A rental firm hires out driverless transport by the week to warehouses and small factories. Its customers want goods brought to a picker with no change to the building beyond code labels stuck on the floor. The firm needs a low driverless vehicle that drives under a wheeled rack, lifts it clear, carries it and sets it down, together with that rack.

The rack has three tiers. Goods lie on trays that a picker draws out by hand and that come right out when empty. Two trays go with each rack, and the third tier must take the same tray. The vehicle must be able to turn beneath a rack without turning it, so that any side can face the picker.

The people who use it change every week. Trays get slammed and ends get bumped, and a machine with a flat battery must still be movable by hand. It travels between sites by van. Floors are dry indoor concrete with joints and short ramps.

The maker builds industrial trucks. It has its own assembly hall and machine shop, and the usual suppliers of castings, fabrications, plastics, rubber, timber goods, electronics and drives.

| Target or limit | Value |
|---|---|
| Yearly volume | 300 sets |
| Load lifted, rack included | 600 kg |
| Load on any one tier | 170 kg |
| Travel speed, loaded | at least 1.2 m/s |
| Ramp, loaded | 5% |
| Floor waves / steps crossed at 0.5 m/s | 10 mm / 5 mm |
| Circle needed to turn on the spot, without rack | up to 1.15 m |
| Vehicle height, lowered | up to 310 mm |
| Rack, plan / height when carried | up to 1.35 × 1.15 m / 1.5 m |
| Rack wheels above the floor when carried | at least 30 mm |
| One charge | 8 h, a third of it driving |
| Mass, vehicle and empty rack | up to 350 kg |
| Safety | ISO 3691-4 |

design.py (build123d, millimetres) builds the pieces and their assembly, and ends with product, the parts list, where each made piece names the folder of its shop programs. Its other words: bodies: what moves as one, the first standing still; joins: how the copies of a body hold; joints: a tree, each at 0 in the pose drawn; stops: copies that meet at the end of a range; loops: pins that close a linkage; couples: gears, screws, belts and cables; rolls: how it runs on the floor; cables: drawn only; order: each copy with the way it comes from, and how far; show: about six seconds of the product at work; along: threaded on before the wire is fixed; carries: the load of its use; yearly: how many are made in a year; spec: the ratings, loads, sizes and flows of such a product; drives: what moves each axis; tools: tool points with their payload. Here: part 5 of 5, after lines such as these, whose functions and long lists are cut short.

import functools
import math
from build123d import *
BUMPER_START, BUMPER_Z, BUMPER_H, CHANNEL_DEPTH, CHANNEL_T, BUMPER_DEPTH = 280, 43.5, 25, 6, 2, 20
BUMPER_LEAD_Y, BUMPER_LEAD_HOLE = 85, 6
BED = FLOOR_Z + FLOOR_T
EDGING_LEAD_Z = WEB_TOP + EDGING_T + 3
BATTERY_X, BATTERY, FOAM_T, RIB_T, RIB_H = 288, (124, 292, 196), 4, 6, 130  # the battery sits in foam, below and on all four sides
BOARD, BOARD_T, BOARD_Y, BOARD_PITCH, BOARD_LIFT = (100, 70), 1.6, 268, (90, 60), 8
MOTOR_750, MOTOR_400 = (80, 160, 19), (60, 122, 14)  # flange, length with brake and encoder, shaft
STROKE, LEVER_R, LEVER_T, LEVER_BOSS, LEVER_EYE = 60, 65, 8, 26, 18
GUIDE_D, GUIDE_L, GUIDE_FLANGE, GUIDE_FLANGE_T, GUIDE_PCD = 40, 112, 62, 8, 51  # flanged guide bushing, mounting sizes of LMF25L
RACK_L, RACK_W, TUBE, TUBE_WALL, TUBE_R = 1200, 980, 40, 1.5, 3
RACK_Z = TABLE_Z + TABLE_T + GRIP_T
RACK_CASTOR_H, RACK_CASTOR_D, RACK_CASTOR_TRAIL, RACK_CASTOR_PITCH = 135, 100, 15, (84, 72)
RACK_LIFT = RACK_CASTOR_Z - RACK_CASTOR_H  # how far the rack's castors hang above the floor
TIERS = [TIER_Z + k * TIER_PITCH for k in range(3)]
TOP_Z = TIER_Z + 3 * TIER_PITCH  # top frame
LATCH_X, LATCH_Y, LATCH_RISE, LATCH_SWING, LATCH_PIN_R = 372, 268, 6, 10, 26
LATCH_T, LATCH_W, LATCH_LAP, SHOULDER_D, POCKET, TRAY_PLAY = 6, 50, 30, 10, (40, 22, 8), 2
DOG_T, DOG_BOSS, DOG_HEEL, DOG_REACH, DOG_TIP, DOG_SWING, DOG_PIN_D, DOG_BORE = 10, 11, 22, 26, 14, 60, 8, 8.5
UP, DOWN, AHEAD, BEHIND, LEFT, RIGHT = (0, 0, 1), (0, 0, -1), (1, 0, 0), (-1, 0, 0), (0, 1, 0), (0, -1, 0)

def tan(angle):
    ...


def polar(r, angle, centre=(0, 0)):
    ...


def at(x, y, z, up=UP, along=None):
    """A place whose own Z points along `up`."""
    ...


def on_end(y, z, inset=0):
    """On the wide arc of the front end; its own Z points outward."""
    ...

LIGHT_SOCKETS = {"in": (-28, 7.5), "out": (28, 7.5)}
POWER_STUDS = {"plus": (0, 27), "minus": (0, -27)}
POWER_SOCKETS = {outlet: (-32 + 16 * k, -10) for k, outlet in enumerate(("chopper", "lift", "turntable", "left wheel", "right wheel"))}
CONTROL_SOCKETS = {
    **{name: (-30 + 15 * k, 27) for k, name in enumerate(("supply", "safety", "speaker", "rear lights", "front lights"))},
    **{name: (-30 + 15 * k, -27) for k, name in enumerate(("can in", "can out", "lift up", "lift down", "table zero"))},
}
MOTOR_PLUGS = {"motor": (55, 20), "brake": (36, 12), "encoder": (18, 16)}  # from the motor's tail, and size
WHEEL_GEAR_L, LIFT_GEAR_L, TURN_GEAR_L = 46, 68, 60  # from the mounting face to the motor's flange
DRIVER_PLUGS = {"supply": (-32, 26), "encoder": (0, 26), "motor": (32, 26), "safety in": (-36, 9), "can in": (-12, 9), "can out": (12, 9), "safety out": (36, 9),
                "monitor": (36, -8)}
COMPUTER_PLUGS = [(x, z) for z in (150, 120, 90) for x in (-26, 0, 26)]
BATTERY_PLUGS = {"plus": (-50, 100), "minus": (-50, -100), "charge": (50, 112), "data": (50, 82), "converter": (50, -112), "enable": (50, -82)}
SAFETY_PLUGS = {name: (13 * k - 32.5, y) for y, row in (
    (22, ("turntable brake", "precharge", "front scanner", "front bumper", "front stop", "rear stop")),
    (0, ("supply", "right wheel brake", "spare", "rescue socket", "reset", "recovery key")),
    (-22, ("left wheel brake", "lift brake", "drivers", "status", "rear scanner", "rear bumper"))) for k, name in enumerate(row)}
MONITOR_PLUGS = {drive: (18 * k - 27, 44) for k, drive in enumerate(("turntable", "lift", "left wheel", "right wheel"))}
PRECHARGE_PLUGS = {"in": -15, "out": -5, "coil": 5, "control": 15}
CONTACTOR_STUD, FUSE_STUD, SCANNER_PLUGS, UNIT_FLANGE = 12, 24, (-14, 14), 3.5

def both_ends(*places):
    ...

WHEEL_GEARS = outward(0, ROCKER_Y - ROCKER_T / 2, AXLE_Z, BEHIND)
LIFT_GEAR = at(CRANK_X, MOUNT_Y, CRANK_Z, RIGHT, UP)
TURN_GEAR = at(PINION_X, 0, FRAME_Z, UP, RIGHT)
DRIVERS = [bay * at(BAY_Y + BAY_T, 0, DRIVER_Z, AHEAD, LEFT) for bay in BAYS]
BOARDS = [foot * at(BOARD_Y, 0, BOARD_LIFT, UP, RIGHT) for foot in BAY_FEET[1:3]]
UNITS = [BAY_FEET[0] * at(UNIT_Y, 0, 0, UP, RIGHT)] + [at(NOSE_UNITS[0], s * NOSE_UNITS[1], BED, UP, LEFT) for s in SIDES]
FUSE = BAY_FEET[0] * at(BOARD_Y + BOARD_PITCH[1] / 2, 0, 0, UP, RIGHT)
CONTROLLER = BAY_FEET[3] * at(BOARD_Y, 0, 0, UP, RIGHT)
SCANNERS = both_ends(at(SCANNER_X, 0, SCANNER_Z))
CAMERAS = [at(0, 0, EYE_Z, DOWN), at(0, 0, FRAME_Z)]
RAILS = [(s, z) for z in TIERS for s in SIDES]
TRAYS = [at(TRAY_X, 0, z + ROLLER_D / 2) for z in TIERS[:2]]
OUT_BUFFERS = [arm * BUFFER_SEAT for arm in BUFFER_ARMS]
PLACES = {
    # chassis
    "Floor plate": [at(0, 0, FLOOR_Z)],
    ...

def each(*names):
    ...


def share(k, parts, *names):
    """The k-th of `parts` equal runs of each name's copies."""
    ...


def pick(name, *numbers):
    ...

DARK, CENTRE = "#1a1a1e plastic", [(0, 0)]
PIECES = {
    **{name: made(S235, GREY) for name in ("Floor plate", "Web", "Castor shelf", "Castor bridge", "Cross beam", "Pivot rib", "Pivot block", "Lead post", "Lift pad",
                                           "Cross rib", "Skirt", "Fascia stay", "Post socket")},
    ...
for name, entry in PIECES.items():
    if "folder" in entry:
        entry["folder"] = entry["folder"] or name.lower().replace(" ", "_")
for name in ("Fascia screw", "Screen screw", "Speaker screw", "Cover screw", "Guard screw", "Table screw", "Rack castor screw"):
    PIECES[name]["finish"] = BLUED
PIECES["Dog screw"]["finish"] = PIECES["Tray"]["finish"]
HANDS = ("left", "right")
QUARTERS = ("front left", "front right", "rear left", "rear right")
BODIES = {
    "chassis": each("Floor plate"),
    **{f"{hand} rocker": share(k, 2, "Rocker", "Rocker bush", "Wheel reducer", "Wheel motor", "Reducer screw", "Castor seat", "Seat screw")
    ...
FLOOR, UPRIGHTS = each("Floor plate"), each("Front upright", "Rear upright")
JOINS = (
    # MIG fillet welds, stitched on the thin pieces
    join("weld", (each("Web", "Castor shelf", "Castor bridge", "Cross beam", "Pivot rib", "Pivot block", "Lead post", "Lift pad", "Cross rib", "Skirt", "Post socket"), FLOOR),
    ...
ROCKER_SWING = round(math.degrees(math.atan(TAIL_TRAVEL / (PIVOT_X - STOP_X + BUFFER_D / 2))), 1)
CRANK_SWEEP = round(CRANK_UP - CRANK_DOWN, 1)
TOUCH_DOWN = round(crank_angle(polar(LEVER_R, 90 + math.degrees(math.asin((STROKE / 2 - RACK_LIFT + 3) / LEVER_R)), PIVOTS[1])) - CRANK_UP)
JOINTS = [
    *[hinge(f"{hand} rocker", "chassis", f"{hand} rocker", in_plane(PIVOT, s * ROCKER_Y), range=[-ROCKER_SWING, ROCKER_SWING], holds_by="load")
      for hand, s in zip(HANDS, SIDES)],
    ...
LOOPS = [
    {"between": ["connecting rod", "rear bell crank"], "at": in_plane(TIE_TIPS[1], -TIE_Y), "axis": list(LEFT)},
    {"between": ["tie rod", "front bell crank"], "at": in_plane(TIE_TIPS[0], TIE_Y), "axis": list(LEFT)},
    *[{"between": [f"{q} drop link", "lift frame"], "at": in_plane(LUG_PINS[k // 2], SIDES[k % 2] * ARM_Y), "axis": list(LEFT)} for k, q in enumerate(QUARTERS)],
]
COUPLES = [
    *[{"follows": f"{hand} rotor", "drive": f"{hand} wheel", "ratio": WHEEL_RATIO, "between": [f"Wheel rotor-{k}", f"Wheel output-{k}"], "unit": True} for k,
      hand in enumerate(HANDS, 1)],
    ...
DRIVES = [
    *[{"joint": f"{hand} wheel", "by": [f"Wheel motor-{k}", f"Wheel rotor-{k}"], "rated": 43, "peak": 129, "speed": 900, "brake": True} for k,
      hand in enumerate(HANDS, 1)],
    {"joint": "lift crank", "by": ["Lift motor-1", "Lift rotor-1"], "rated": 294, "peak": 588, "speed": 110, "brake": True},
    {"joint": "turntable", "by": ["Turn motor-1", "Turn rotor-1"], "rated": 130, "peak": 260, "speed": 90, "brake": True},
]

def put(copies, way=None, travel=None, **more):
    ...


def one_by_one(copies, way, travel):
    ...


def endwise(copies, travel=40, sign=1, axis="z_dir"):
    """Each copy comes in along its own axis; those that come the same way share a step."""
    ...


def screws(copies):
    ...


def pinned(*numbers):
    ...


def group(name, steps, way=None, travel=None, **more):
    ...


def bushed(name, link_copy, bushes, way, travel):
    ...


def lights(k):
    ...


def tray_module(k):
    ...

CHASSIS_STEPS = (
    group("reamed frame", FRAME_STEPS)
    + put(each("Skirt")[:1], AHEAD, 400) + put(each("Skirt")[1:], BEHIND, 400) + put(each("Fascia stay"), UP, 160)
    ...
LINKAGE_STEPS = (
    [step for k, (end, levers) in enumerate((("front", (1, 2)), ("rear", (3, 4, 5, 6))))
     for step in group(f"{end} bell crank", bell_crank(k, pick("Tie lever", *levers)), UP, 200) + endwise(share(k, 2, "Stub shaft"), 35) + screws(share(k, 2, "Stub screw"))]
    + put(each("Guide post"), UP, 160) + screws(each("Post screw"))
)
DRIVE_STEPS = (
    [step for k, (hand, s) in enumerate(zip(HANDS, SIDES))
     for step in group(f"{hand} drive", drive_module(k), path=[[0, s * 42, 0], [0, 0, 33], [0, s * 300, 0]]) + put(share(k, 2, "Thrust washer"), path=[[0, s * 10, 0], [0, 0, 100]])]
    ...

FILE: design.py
LIFT_STEPS = (
    bushed("tie rod", each("Tie rod"), each("Tie bush"), UP, 100) + pinned(5, 6)
    + group("lift drive",
            put(each("Lift foot")) + put(each("Lift mount"), UP, 30)
            + put(each("Lift reducer", "Lift motor", "Lift rotor", "Lift output"), LEFT, 30) + screws(each("Mount screw"))
            + put(each("Crank"), RIGHT, 10) + screws(each("Crank screw"))
            + group("connecting rod", put(each("Connecting rod")) + put(each("Rod ball", "Rod race"), RIGHT, 20) + put(each("Rod bush"), RIGHT, 20), RIGHT, 25)
            + put(each("Pin washer"), RIGHT, 10) + screws(each("Pin screw")), UP, 220)
    + put(each("Foot screw"), UP, 220) + pinned(7)
    + put(each("Switch plate"), LEFT, 10) + screws(each("Switch screw")) + put(each("Lift switch"), LEFT, 25)
    + group("lift frame",
            put(each("Lift frame")) + one_by_one(each("Frame lug", "Lead hanger"), DOWN, 30) + put(pick("Lead clip", 1), BEHIND, 20) + screws(pick("Clip screw", 1))
            + put(each("Turn reducer", "Turn motor", "Turn rotor", "Turn output"), DOWN, 40) + screws(each("Turn screw"))
            + put(each("Key"), AHEAD, 10) + put(each("Pinion"), UP, 30) + put(each("End washer"), UP, 10) + screws(each("Pinion screw"))
            # the ring is screwed down with its backlash set, then drilled and reamed for its dowels through the frame's holes
            + put(each("Inner ring", "Outer ring"), UP, 40) + screws(each("Ring screw")) + put(each("Ring dowel"), DOWN, 25) + put(each("Zero switch"), DOWN, 45)
            + group("rack camera", put(each("Camera tray")) + put(pick("Camera", 2), UP, 15) + screws(share(1, 2, "Camera screw")), DOWN, 60)
            + screws(each("Camera tray screw")), UP, 200)
    # the bushings slide down their posts into the frame, and are screwed fast only once it is pinned
    + put(each("Linear bushing"), UP, GUIDE_L) + pinned(8, 9, 10, 11) + screws(each("Bushing screw"))
    + put(each("Guard")[:1], AHEAD, 230) + put(each("Guard")[1:], BEHIND, 230) + screws(each("Guard screw"))
)
ELECTRIC_STEPS = (
    put(each("Front bracket", "Equipment bracket"), UP, 150) + screws(each("Bracket screw")) + endwise(each("Servo driver"), 150) + screws(each("Driver screw"))
    + put(each("Standoff"), UP, 12) + put(each("Power board", "Control board", "Contactor", "Safety controller", "Main fuse"), UP, 130)
    + put(each("Precharge unit", "Brake chopper"), UP, 200) + screws(each("Controller screw"))
    + screws(each("Board screw")) + screws(each("Unit screw")) + screws(each("Fuse screw"))
    + put(each("Computer", "Converter"), UP, 230) + screws(each("Box screw"))
    + put(each("Cable duct"), UP, 30) + screws(each("Duct screw")) + put(each("Harness tray"), UP, 130) + screws(each("Harness screw"))
    + put(each("Charge block", "Charge contact"), UP, 200) + screws(each("Charge screw"))
    + [step for k, end in enumerate(("front", "rear")) for step in group(
        f"{end} scanner", put(share(k, 2, "Scanner bracket")) + put(share(k, 2, "Scanner"), UP, 10) + screws(share(k, 2, "Scanner screw")), UP, 200)]
    + screws(each("Scanner bracket screw"))
    + put(each("Battery foam"), UP, 230) + put(each("Battery"), UP, 230) + put(each("Battery strap"), UP, 150) + screws(each("Strap screw"))
)
SKIN_STEPS = (
    endwise(each("Bumper channel"), 220, axis="x_dir") + screws(each("Channel screw")) + endwise(each("Lead sleeve"), 10)
    + endwise(each("Bumper"), 220, axis="x_dir")
    + put(each("Shell tab"), UP, 60) + screws(each("Tab screw"))
    + group("front fascia", put(each("Front fascia")) + lights(0), AHEAD, 150)
    + group("rear fascia", put(each("Rear fascia")) + lights(1) + endwise(each("Power button", "Reset button", "Key switch", "Rescue socket"), 30)
            + endwise(each("Contact block")[2:], 20, -1) + endwise(each("Socket nut"), 30)
            + endwise(each("Screen"), 20, -1) + screws(each("Screen screw")) + endwise(each("Speaker"), 20, -1) + screws(each("Speaker screw")), BEHIND, 150)
    + screws(each("Fascia screw"))
    + put(each("Shell"), UP, 260) + screws(each("Shell screw")) + screws(each("Deck screw"))
    + put(each("Table"), UP, 30) + screws(each("Table screw")) + put(each("Grip pad", "Camera window"), UP, 20)
)
RACK_STEPS = (
    put(pick("Base side", 1)) + put(pick("Base end", 1), AHEAD, 60) + put(pick("Base end", 2), BEHIND, 60) + put(pick("Base side", 2), LEFT, 60)
    + put(each("Crossbar"), UP, 60) + put(each("Stringer"), UP, 60) + put(each("Code plate"), UP, 20)
    + put(each("Leg cap"), DOWN, 20) + put(each("Leg"), DOWN, 20) + put(each("Leg foot"), DOWN, 20)
    + put(UPRIGHTS, UP, 20) + put(each("Gusset"), UP, 20)
    + [step for k in range(3) for name in ("Roller beam", "Tray stop", "Tray guide", "Tray keeper") for step in put(share(k, 3, name), UP, TOP_Z - TIERS[k] + TUBE)]
    + put(each("Latch bracket"), path=[[0, 0, -45], [0, -RACK_W / 3, 0]]) + put(each("Buffer arm"), RIGHT, RACK_W / 3)
    + put(each("Top beam"), UP, 60) + put(each("End bar")[:2], BEHIND, 60) + put(each("End bar")[2:], AHEAD, 60) + put(each("Tube plug"), UP, 20)
    + [step for k in range(4) for step in put(share(k, 4, "Rack castor plate", "Rack castor fork", "Rack castor axle", "Rack castor wheel"), DOWN, 20)]
    + put(each("Rack castor screw"), DOWN, RACK_CASTOR_H + 20)
    + endwise(each("Hold down"), 110, axis="x_dir") + screws(each("Hold screw")) + endwise(each("Hold spacer"), 60) + endwise(each("Hold nut"), 20)
    + [step for k, (s, _) in enumerate(RAILS) for step in put(
        share(k, len(RAILS), "Roller stud", "Roller", "Front roller stud", "Front roller"), path=[[0, -s * 85, 0], [0, 0, 40], [RACK_L, 0, 0]])]
    + endwise(each("Roller nut"), 20) + endwise(share(1, 2, "Tray buffer"), 25) + endwise(share(1, 2, "Buffer nut"), 20)
    + [step for k in range(len(TRAYS)) for step in group(f"tray {k + 1}", tray_module(k), AHEAD, RACK_L)]
    + put(each("Stop dog"), DOWN, 30) + endwise(each("Dog pin"), 30, -1) + endwise(share(0, 2, "Tray buffer"), 25) + endwise(share(0, 2, "Buffer nut"), 20)
    + put(each("Tray pawl"), DOWN, 45) + endwise(each("Pawl screw"), 25) + endwise(each("Pawl dowel"), 20)
    + put(each("Load label"), AHEAD, 20)
)


# ================================================================ the harness
def plug(place, x, y, z, way=UP):
    """Where a lead leaves a unit; its own Z points along the lead."""
    return place * at(x, y, z, way)


def motor_plugs(place, motor, gear_length, ways=None):
    """The plugs are straight, but for the angled ones whose `ways` are given."""
    plugs = {}
    for name, (back, size) in MOTOR_PLUGS.items():
        way = (ways or {}).get(name, AHEAD)
        plugs[name] = plug(place, *(Vector(motor[0] / 2 + 6, 0, back - gear_length - motor[1]) + Vector(way) * (6 if way == AHEAD else size / 2)), way)
    return plugs


def box_plugs(name, *leads):
    return {lead: plug(PLACES[name][0], x, 10, z - BED, RIGHT) for lead, (x, z) in zip(leads, COMPUTER_PLUGS)}


PACK = {name: plug(PLACES["Battery"][0], *centre, BATTERY[2] - 20) for name, centre in BATTERY_PLUGS.items()}
FUSE_IN, FUSE_OUT = (plug(FUSE, k * (FUSE_STUD + 5.5), 0, 24, (k, 0, 0)) for k in (-1, 1))
CONTACTOR = {"in": plug(UNITS[0], CONTACTOR_STUD + 5.5, 0, 41, AHEAD), "out": plug(UNITS[0], -CONTACTOR_STUD - 5.5, 0, 41, BEHIND), "coil": plug(UNITS[0], 0, -14, 40),
             "precharge in": plug(UNITS[0], CONTACTOR_STUD, 5.5, 42, LEFT), "precharge out": plug(UNITS[0], -CONTACTOR_STUD, 5.5, 42, LEFT)}
PRECHARGE = {name: plug(UNITS[1], x, 0, 44) for name, x in PRECHARGE_PLUGS.items()}
CHOPPER = plug(UNITS[2], 0, 0, 68)
POWER = {name: plug(BOARDS[0], *centre, BOARD_T) for name, centre in {**POWER_STUDS, **POWER_SOCKETS}.items()}
CONTROL = {name: plug(BOARDS[1], *centre, BOARD_T) for name, centre in CONTROL_SOCKETS.items()}
SAFE = {name: plug(CONTROLLER, *centre, 38) for name, centre in SAFETY_PLUGS.items()}
MONITOR = {drive: plug(CONTROLLER, *centre, 38) for drive, centre in MONITOR_PLUGS.items()}
DRIVER = {drive: {name: plug(place, *centre, 38) for name, centre in DRIVER_PLUGS.items()}
          for drive, place in zip(("lift", "turntable", "left wheel", "right wheel"), DRIVERS)}
MOTOR = {
    "lift": motor_plugs(LIFT_GEAR, MOTOR_750, LIFT_GEAR_L, dict.fromkeys(MOTOR_PLUGS, RIGHT)),
    "turntable": motor_plugs(TURN_GEAR, MOTOR_400, TURN_GEAR_L, {"motor": UP, "brake": LEFT, "encoder": LEFT}),
    **{f"{hand} wheel": motor_plugs(place, MOTOR_750, WHEEL_GEAR_L) for hand, place in zip(HANDS, WHEEL_GEARS)},
}
COMPUTER = box_plugs("Computer", "can", "rear scanner", "front scanner", "screen", "supply", "rack camera", "service", "spare", "floor camera")
CONVERTER = box_plugs("Converter", "48 V", "computer", "control board", "remote", "safety")
SCANNER = {end: {name: plug(place, x, 39, 22, LEFT) for name, x in zip(("safety", "data"), SCANNER_PLUGS)} for end, place in zip(("front", "rear"), SCANNERS)}
FLOOR_CAMERA, RACK_CAMERA = (plug(place, 0, 0, -10, DOWN) for place in CAMERAS)
LIFT_UP, LIFT_DOWN, TABLE_ZERO = (plug(place, 0, 0, 28) for place in PLACES["Lift switch"] + PLACES["Zero switch"])
FRONT_STOP, REAR_STOP, POWER_SWITCH, RESET, RECOVERY_KEY, BATTERY_KEY, RESCUE = (
    plug(place, 0, 0, -26, DOWN) for place in PLACES["Contact block"] + PLACES["Rescue socket"])
FRONT_BUMPER, REAR_BUMPER = (plug(place, 0, 0, 0, DOWN) for place in both_ends(on_end(BUMPER_LEAD_Y, BUMPER_Z, -CHANNEL_T - 2.5)))
LIGHT = {name: {lead: plug(place, *centre, 0, DOWN) for lead, centre in LIGHT_SOCKETS.items()}
         for name, place in zip(("front left", "front right", "rear right", "rear left"), PLACES["Light board"])}
SCREEN, SPEAKER = plug(PLACES["Screen"][0], 0, 0, -20, DOWN), plug(PLACES["Speaker"][0], 0, 0, -26, DOWN)
CHARGE = plug(PLACES["Charge block"][0], -429, 0, 40, AHEAD)
BEND = 3.3  # a lead's bend radius, in diameters


def run(body, d, *stops):
    """Points and directions along straights from stop to stop, each corner rounded. A number is the straight out of the plug beside it."""
    def point(k, stop):
        if isinstance(stop, int):
            return (stops[0 if k == 1 and isinstance(stops[0], Location) else -1] * Pos(Z=stop)).position
        return stop.position if isinstance(stop, Location) else Vector(stop)

    points = [point(k, stop) for k, stop in enumerate(stops)]
    ways = [(b - a).normalized() for a, b in zip(points, points[1:])]
    along = [(points[0], ways[0])]
    for corner, before, after in zip(points[1:], ways, ways[1:]):
        angle, across = before.get_angle(after), (after - before * before.dot(after)).normalized()
        start, steps = corner - before * BEND * d * tan(angle / 2), math.ceil(angle / 31)
        for c, s in (polar(1, angle * k / steps) for k in range(steps + 1)):
            along.append((start + (before * s + across * (1 - c)) * BEND * d, before * c + across * s))
    along.append((points[-1], ways[-1]))
    return [[body, [round(v, 2) for v in point], [round(v, 3) for v in way]] for point, way in along]


def lead(kind, *stops):
    return {"d": kind[0], "finish": kind[1], "through": run("chassis", kind[0], *stops)}


def flexing_lead(kind, body, moving, *stops):
    """Its first stops ride on a body; a free loop leads from them to the chassis."""
    return {**lead(kind, *stops), "through": run(body, kind[0], *moving) + run("chassis", kind[0], *stops)}


PLUS, MINUS = (8, "#c0281e plastic"), (8, DARK)  # 16 mm2
FEED, SMALL_FEED = (10, DARK), (8, DARK)  # 2 x 4 and 2 x 1.5 mm2
PHASES, SMALL_PHASES = (10, "#e07818 plastic"), (8, "#e07818 plastic")  # 4 x 2.5 and 4 x 1 mm2
ENCODER, BRAKE, LOGIC, DATA = (6, "#2a8a40 plastic"), (5, "#806040 plastic"), (5, "#606068 plastic"), (5, "#2a60b0 plastic")
CAN, SIGNAL, SAFETY, STO = (4, "#7040a0 plastic"), (4, "#909096 plastic"), (4, "#e0c020 plastic"), (6, "#e0c020 plastic")
FIELDS = (5, "#e0c020 plastic")  # eight cores: supply, two safe outputs and four that choose the field set

# Rails
#   48 V drives, 60 A and 150 A for 5 s: battery, 80 A fuse, contactor, power board; from there a fuse and a FEED lead to each servo driver (wheels 40 A for a
#     peak of 55, lift 30 for 37, turntable 15 for 20) and to the brake chopper, which takes the braking energy when the pack is full or cut off.
#     The precharge unit fills the bus through its resistor, and only then passes the coil current on to the contactor.
#   48 V logic, 4 A: battery's fused outlet to the converter, which the power button switches on. The battery key opens the pack's isolating relay.
#   48 V charge, 30 A: charge block to the battery's charge port, which is dead until the dock is met
#   24 V, 6 A: converter to computer (cameras, screen), control board (lights, speaker, position switches; it makes 3.3 V) and safety controller (scanners,
#     brakes, contactor coil, and the drivers' logic, so that their absolute encoders stay alive through any stop)
# Each motor hangs on its driver by a PHASES and an ENCODER lead; CAN joins computer, control board, drivers and battery. There is no fan.
# Each brake has its own two-pole output on the safety controller and closes without current. The STO lead runs from there through all four drivers.
# Each driver loops its encoder's sin/cos and position through to the safety controller by a second ENCODER lead. From these alone, without the computer, that
#   - picks the scanners' field set over the FIELDS leads, by speed, direction, lift height and table angle: 2 m long from 1.1 m/s upward, 1.3 m below, and as wide as the rack when lifted;
#   - lets a field be narrowed or muted, between a rack's legs and at the dock, only below 0.13 m/s;
#   - holds a lifted rack's turn over the floor to 0.3 m/s at its corners, as the scanners don't see the flanks; the table's full speed is for turning under a still rack.
# A limit that is overstepped acts as a stop button does.
# A scanner's field calls a stop, ramped at 1.1 m/s2, over the STO lead, and then safe torque off and the brakes; the contactor stays in.
# A stop button or bumper does the same at once and also drops the contactor, whose mirror contact must report open before the reset button can close it again.
# The recovery key opens the wheel brakes for pushing, or lets the robot creep off a pressed bumper and lower its lift. With a flat battery the rescue socket
# feeds the safety controller and the brakes.
# Leads are tied to the ducts, the harness tray, the ribs and the webs, 10 mm or more from the guard's edge; the ties aren't drawn
CABLES = [
    # 48 V
    lead(PLUS, PACK["plus"], 43, 31, FUSE_IN),
    lead(PLUS, FUSE_OUT, 34, (343, 194, 130), (346, 211, 213), 22, CONTACTOR["in"]),
    lead(PLUS, CONTACTOR["out"], 35, (221, 154, 166), (221, -217, 168), (297, -230, 204), 45, POWER["plus"]),
    lead(MINUS, PACK["minus"], 42, (230, -225, 202), 33, POWER["minus"]),
    lead(FEED, CHARGE, 36, (-340, 196, 150), (-183, 291, 179), (-133, 295, 208), (148, 266, 213), (220, 226, 223), (238, 163, 235), 41, PACK["charge"]),
    lead(SMALL_FEED, POWER["chopper"], 23, (345, -207, 189), 19, CHOPPER),
    lead(SIGNAL, CONTACTOR["precharge in"], 33, (316, 267, 159), (351, 173, 142), 11, PRECHARGE["in"]),
    lead(SIGNAL, PRECHARGE["out"], 11, (351, 168, 128), (351, 275, 143), 24, CONTACTOR["precharge out"]),
    # drives
    lead(FEED, POWER["left wheel"], 25, (247, -259, 208), (98, -286, 225), (-116, -294, 221), (-216, -252, 238), (-345, -196, 240), (-343, 242, 230), 50,
         DRIVER["left wheel"]["supply"]),
    flexing_lead(PHASES, "left rocker", [MOTOR["left wheel"]["motor"], 2], (-113, 161, 98), (-113, 186, 98), 50, DRIVER["left wheel"]["motor"]),
    flexing_lead(ENCODER, "left rocker", [MOTOR["left wheel"]["encoder"], 4], (-114, 161, 76), (-114, 177, 76), (-242, 224, 181), 38,
                 DRIVER["left wheel"]["encoder"]),
    flexing_lead(BRAKE, "left rocker", [MOTOR["left wheel"]["brake"], 4], (-102, 161, 76), (-102, 176, 76), (-143, 185, 71), (-258, 166, 128), (-249, -72, 223),
                 (-223, -210, 171), 24, SAFE["left wheel brake"]),
    lead(FEED, POWER["right wheel"], 42, (28, -279, 219), 34, DRIVER["right wheel"]["supply"]),
    flexing_lead(PHASES, "right rocker", [MOTOR["right wheel"]["motor"], 2], (-113, -161, 98), (-113, -183, 98), 57, DRIVER["right wheel"]["motor"]),
    flexing_lead(ENCODER, "right rocker", [MOTOR["right wheel"]["encoder"], 4], (-114, -161, 76), (-114, -177, 76), (-250, -224, 171), 37,
                 DRIVER["right wheel"]["encoder"]),
    flexing_lead(BRAKE, "right rocker", [MOTOR["right wheel"]["brake"], 4], (-102, -161, 76), (-102, -173, 76), 33, SAFE["right wheel brake"]),

    lead(FEED, POWER["lift"], 31, (339, -233, 214), (367, -142, 161), (366, 147, 150), (372, 189, 161), (353, 242, 166), 75, DRIVER["lift"]["supply"]),
    lead(PHASES, MOTOR["lift"]["motor"], 38, (-257, 164, 146), (-210, 188, 135), (-186, 200, 146), (-163, 247, 173), (-135, 269, 218), (123, 268, 224),
         (233, 260, 227), 20, DRIVER["lift"]["motor"]),
    lead(ENCODER, MOTOR["lift"]["encoder"], 35, (-221, 212, 190), (-142, 304, 211), 38, DRIVER["lift"]["encoder"]),
    lead(BRAKE, MOTOR["lift"]["brake"], 36, (-226, -223, 221), 20, SAFE["lift brake"]),
    lead(SMALL_FEED, POWER["turntable"], 26, 25, DRIVER["turntable"]["supply"]),
    flexing_lead(SMALL_PHASES, "lift frame", [MOTOR["turntable"]["motor"], 34, (186, -68, 198), (186, -98, 198)], (186, -236, 168), (186, -296, 168), 22,
                 DRIVER["turntable"]["motor"]),
    flexing_lead(ENCODER, "lift frame", [MOTOR["turntable"]["encoder"], 25, (193, -68, 195), (193, -98, 195)], (193, -236, 165), (193, -277, 165),
                 (258, -268, 210), 11, DRIVER["turntable"]["encoder"]),
    flexing_lead(BRAKE, "lift frame", [MOTOR["turntable"]["brake"], 20, (193, -48, 201), (193, -98, 201)], (193, -236, 171), (193, -265, 171), (161, -278, 209),
                 (-128, -290, 208), 16, SAFE["turntable brake"]),
    # safety
    lead(STO, SAFE["drivers"], 14, 23, DRIVER["right wheel"]["safety in"]),
    lead(STO, DRIVER["right wheel"]["safety out"], 15, (-223, -257, 227), (-233, -210, 247), (-234, 238, 241), 35, DRIVER["left wheel"]["safety in"]),
    lead(STO, DRIVER["left wheel"]["safety out"], 36, (-156, 313, 210), (137, 283, 207), 19, DRIVER["lift"]["safety in"]),
    lead(STO, DRIVER["lift"]["safety out"], 21, (292, 251, 190), (354, 207, 167), (354, -142, 165), (340, -220, 169), 32, DRIVER["turntable"]["safety in"]),
    lead(ENCODER, DRIVER["left wheel"]["monitor"], 22, (-347, 243, 222), (-346, -240, 221), 30, MONITOR["left wheel"]),
    lead(ENCODER, DRIVER["right wheel"]["monitor"], 29, (-290, -280, 197), 23, MONITOR["right wheel"]),
    lead(ENCODER, DRIVER["lift"]["monitor"], 18, (171, 308, 217), (-135, 279, 230), (-232, 241, 231), (-231, -206, 232), (-228, -264, 209), 17, MONITOR["lift"]),
    lead(ENCODER, DRIVER["turntable"]["monitor"], 37, (140, -304, 220), (-135, -306, 225), 22, MONITOR["turntable"]),
    lead(SAFETY, SAFE["precharge"], 19, (-211, -274, 169), (-107, -279, 215), (115, -295, 212), (200, -269, 175), (260, -165, 116), (363, -161, 58),
         (364, 96, 52), (367, 127, 87), 20, PRECHARGE["control"]),
    lead(SAFETY, PRECHARGE["coil"], 9, (355, 208, 179), 22, CONTACTOR["coil"]),
    lead(SAFETY, FRONT_STOP, 15, (364, 137, 140), (363, -154, 147), (337, -190, 150), (248, -223, 162), (129, -283, 205), (-123, -302, 207), 15,
         SAFE["front stop"]),
    lead(SAFETY, FRONT_BUMPER, 16, (365, 26, 37), (363, -161, 51), (241, -165, 122), (228, -227, 174), (118, -302, 215), (-129, -307, 211), (-179, -302, 175),
         (-260, -281, 165), 28, SAFE["front bumper"]),
    lead(FIELDS, SCANNER["front"]["safety"], 21, (368, 52, 125), (369, -148, 140), (340, -198, 150), (240, -240, 163), (157, -297, 205), (-129, -311, 207),
         (-205, -322, 181), 17, SAFE["front scanner"]),
    lead(SAFETY, REAR_STOP, 11, (-331, -266, 170), 33, SAFE["rear stop"]),
    lead(SAFETY, REAR_BUMPER, 22, 29, SAFE["rear bumper"]),
    lead(FIELDS, SCANNER["rear"]["safety"], 6, (-339, -217, 178), 18, SAFE["rear scanner"]),
    lead(SAFETY, RESET, 12, 22, SAFE["reset"]),
    lead(SAFETY, RECOVERY_KEY, 13, 27, SAFE["recovery key"]),
    lead(SAFETY, CONTROL["safety"], 24, (-235, 231, 215), (-236, -221, 230), (-288, -240, 178), 9, SAFE["status"]),
    # 24 V and switches
    lead(LOGIC, PACK["converter"], 24, (238, -177, 246), (188, -270, 226), (52, -265, 223), (-136, -266, 209), 30, CONVERTER["48 V"]),
    lead(LOGIC, CONVERTER["computer"], 11, (-232, -205, 183), (-230, -142, 202), (-230, 157, 197), (-234, 209, 148), 12, COMPUTER["supply"]),
    lead(LOGIC, CONVERTER["control board"], 8, (-219, -241, 147), (-254, -111, 230), (-259, 53, 213), (-347, 190, 199), 19, CONTROL["supply"]),
    lead(LOGIC, CONVERTER["safety"], 29, 47, SAFE["supply"]),
    lead(LOGIC, RESCUE, 25, (-382, -114, 148), (-336, -237, 178), 21, SAFE["rescue socket"]),
    lead(SIGNAL, POWER_SWITCH, 7, (-386, 28, 138), (-381, -127, 140), (-236, -181, 120), 9, CONVERTER["remote"]),
    lead(SIGNAL, BATTERY_KEY, 7, (-242, 228, 126), (-125, 280, 220), (98, 290, 224), (246, 235, 152), (340, 188, 149), (364, 153, 167), (365, -13, 166),
         (353, -62, 221), 28, PACK["enable"]),
    # CAN
    lead(CAN, COMPUTER["can"], 17, (-279, 250, 146), 26, CONTROL["can in"]),
    lead(CAN, CONTROL["can out"], 11, 16, DRIVER["left wheel"]["can in"]),
    lead(CAN, DRIVER["left wheel"]["can out"], 27, (-287, 232, 231), (-236, 190, 236), (-235, -186, 241), (-289, -236, 227), 22,
         DRIVER["right wheel"]["can in"]),
    lead(CAN, DRIVER["right wheel"]["can out"], 13, (-156, -272, 204), (188, -263, 222), 13, DRIVER["turntable"]["can in"]),
    lead(CAN, DRIVER["turntable"]["can out"], 31, (337, -223, 198), (361, -120, 165), (359, 142, 170), (336, 226, 217), 27, DRIVER["lift"]["can in"]),
    lead(CAN, DRIVER["lift"]["can out"], 23, (341, 213, 247), 23, PACK["data"]),
    # data
    lead(DATA, SCANNER["front"]["data"], 9, (363, 154, 160), (234, 182, 140), (129, 296, 207), (-49, 295, 223), (-136, 273, 207), 36,
         COMPUTER["front scanner"]),
    lead(DATA, SCANNER["rear"]["data"], 46, (-347, 14, 122), (-339, 148, 122), (-237, 178, 122), 10, COMPUTER["rear scanner"]),
    lead(DATA, FLOOR_CAMERA, 25, (-125, 166, 102), 7, COMPUTER["floor camera"]),
    flexing_lead(DATA, "lift frame", [RACK_CAMERA, 24, (0, 22, 247)], (0, 150, EDGING_LEAD_Z), (0, 188, EDGING_LEAD_Z), (-36, 163, 176),
                 (-127, 163, 136), 7, COMPUTER["rack camera"]),
    lead(DATA, SCREEN, 9, (-270, 84, 102), (-263, 159, 126), (-252, 175, 112), 8, COMPUTER["screen"]),
    # sensors, speaker and lights
    lead(SIGNAL, LIFT_UP, 12, 20, CONTROL["lift up"]),
    lead(SIGNAL, LIFT_DOWN, 15, (-226, 211, 165), 19, CONTROL["lift down"]),
    flexing_lead(SIGNAL, "lift frame", [TABLE_ZERO, 17, (-12, 0, 247), (-12, 22, 247)], (-12, 150, EDGING_LEAD_Z), (-12, 181, EDGING_LEAD_Z),
                 (-45, 162, 184), (-177, 166, 142), 23, CONTROL["table zero"]),
    lead(SIGNAL, CONTROL["speaker"], 30, 12, SPEAKER),
    lead(SIGNAL, CONTROL["front lights"], 19, (-138, 296, 223), (120, 304, 207), (349, 199, 150), 12, LIGHT["front left"]["in"]),
    lead(SIGNAL, LIGHT["front left"]["out"], 13, (363, 135, 135), (363, -135, 135), 13, LIGHT["front right"]["in"]),
    lead(SIGNAL, CONTROL["rear lights"], 23, (-338, 257, 146), 14, LIGHT["rear left"]["in"]),
    lead(SIGNAL, LIGHT["rear left"]["out"], 44, (-386, -40, 114), 17, LIGHT["rear right"]["in"]),
]

product = {
    "name": "Latent lifting AGV with roller rack",
    "yearly": 300,
    "pieces": PIECES,
    "bodies": BODIES,
    "joins": JOINS,
    "joints": JOINTS,
    "loops": LOOPS,
    "couples": COUPLES,
    "drives": DRIVES,
    "stops": [{"joint": f"{hand} rocker", "at": way * ROCKER_SWING, "between": [f"Rocker-{k}", f"{stop}-{k}"]}
              for k, hand in enumerate(HANDS, 1) for way, stop in ((1, "Bump stop"), (-1, "Droop stop"))]
    + [{"joint": f"pawl {k}", "at": angle, "between": [f"Tray pawl-{k}", f"Pawl dowel-{k}"]} for k in (1, 2, 3) for angle in (0, LATCH_SWING)]
    + [{"joint": f"dog {k}", "at": angle, "between": [copy, f"Dog fork-{k}"]} for k, copy in enumerate(each("Stop dog"), 1) for angle in (0, DOG_SWING)]
    + [{"joint": f"tray {k}", "at": -TRAY_PLAY, "between": [f"Tray-{k}", f"Tray buffer-{len(OUT_BUFFERS) + k}"]} for k in (1, 2)],
    "cables": CABLES,
    "rolls": {"along": list(AHEAD), "wheels": [[f"{hand} wheel", f"Tyre-{k}"] for k, hand in enumerate(HANDS, 1)]
              + [[f"{q} castor wheels", f"Castor wheels-{k}"] for k, q in enumerate(QUARTERS, 1)]},
    "tools": [{"on": "Table-1", "at": [0, 0, RACK_Z], "payload_kg": 600}],
    "carries": [{"on": each("Grip pad"), "newtons": 5900}],
    "order": CHASSIS_STEPS + LINKAGE_STEPS + DRIVE_STEPS + LIFT_STEPS + ELECTRIC_STEPS + SKIN_STEPS + group("rack", RACK_STEPS, UP, 200),
    "show": [
        {"move": {"roll": 400}, "seconds": 1.5},
        {"move": {"turntable": 90}, "seconds": 1.5},
        {"move": {"lift crank": TOUCH_DOWN}, "seconds": 0.8},
        {"move": {"lift crank": -CRANK_SWEEP, "rack seat": STROKE - RACK_LIFT}, "seconds": 0.5},
        {"move": {"lift crank": TOUCH_DOWN, "rack seat": 0}, "seconds": 0.5},
        {"move": {"lift crank": 0}, "seconds": 0.8},
        {"move": {"turntable": 0, "roll": 0}, "seconds": 1.5},
    ],
    "spec": {"grams": 287000, "volts": 48, "run_hours": 8,
             "loads": [{"on": copy, "newtons": 1670, "way": list(DOWN)} for copy in each("Tray")]},
}
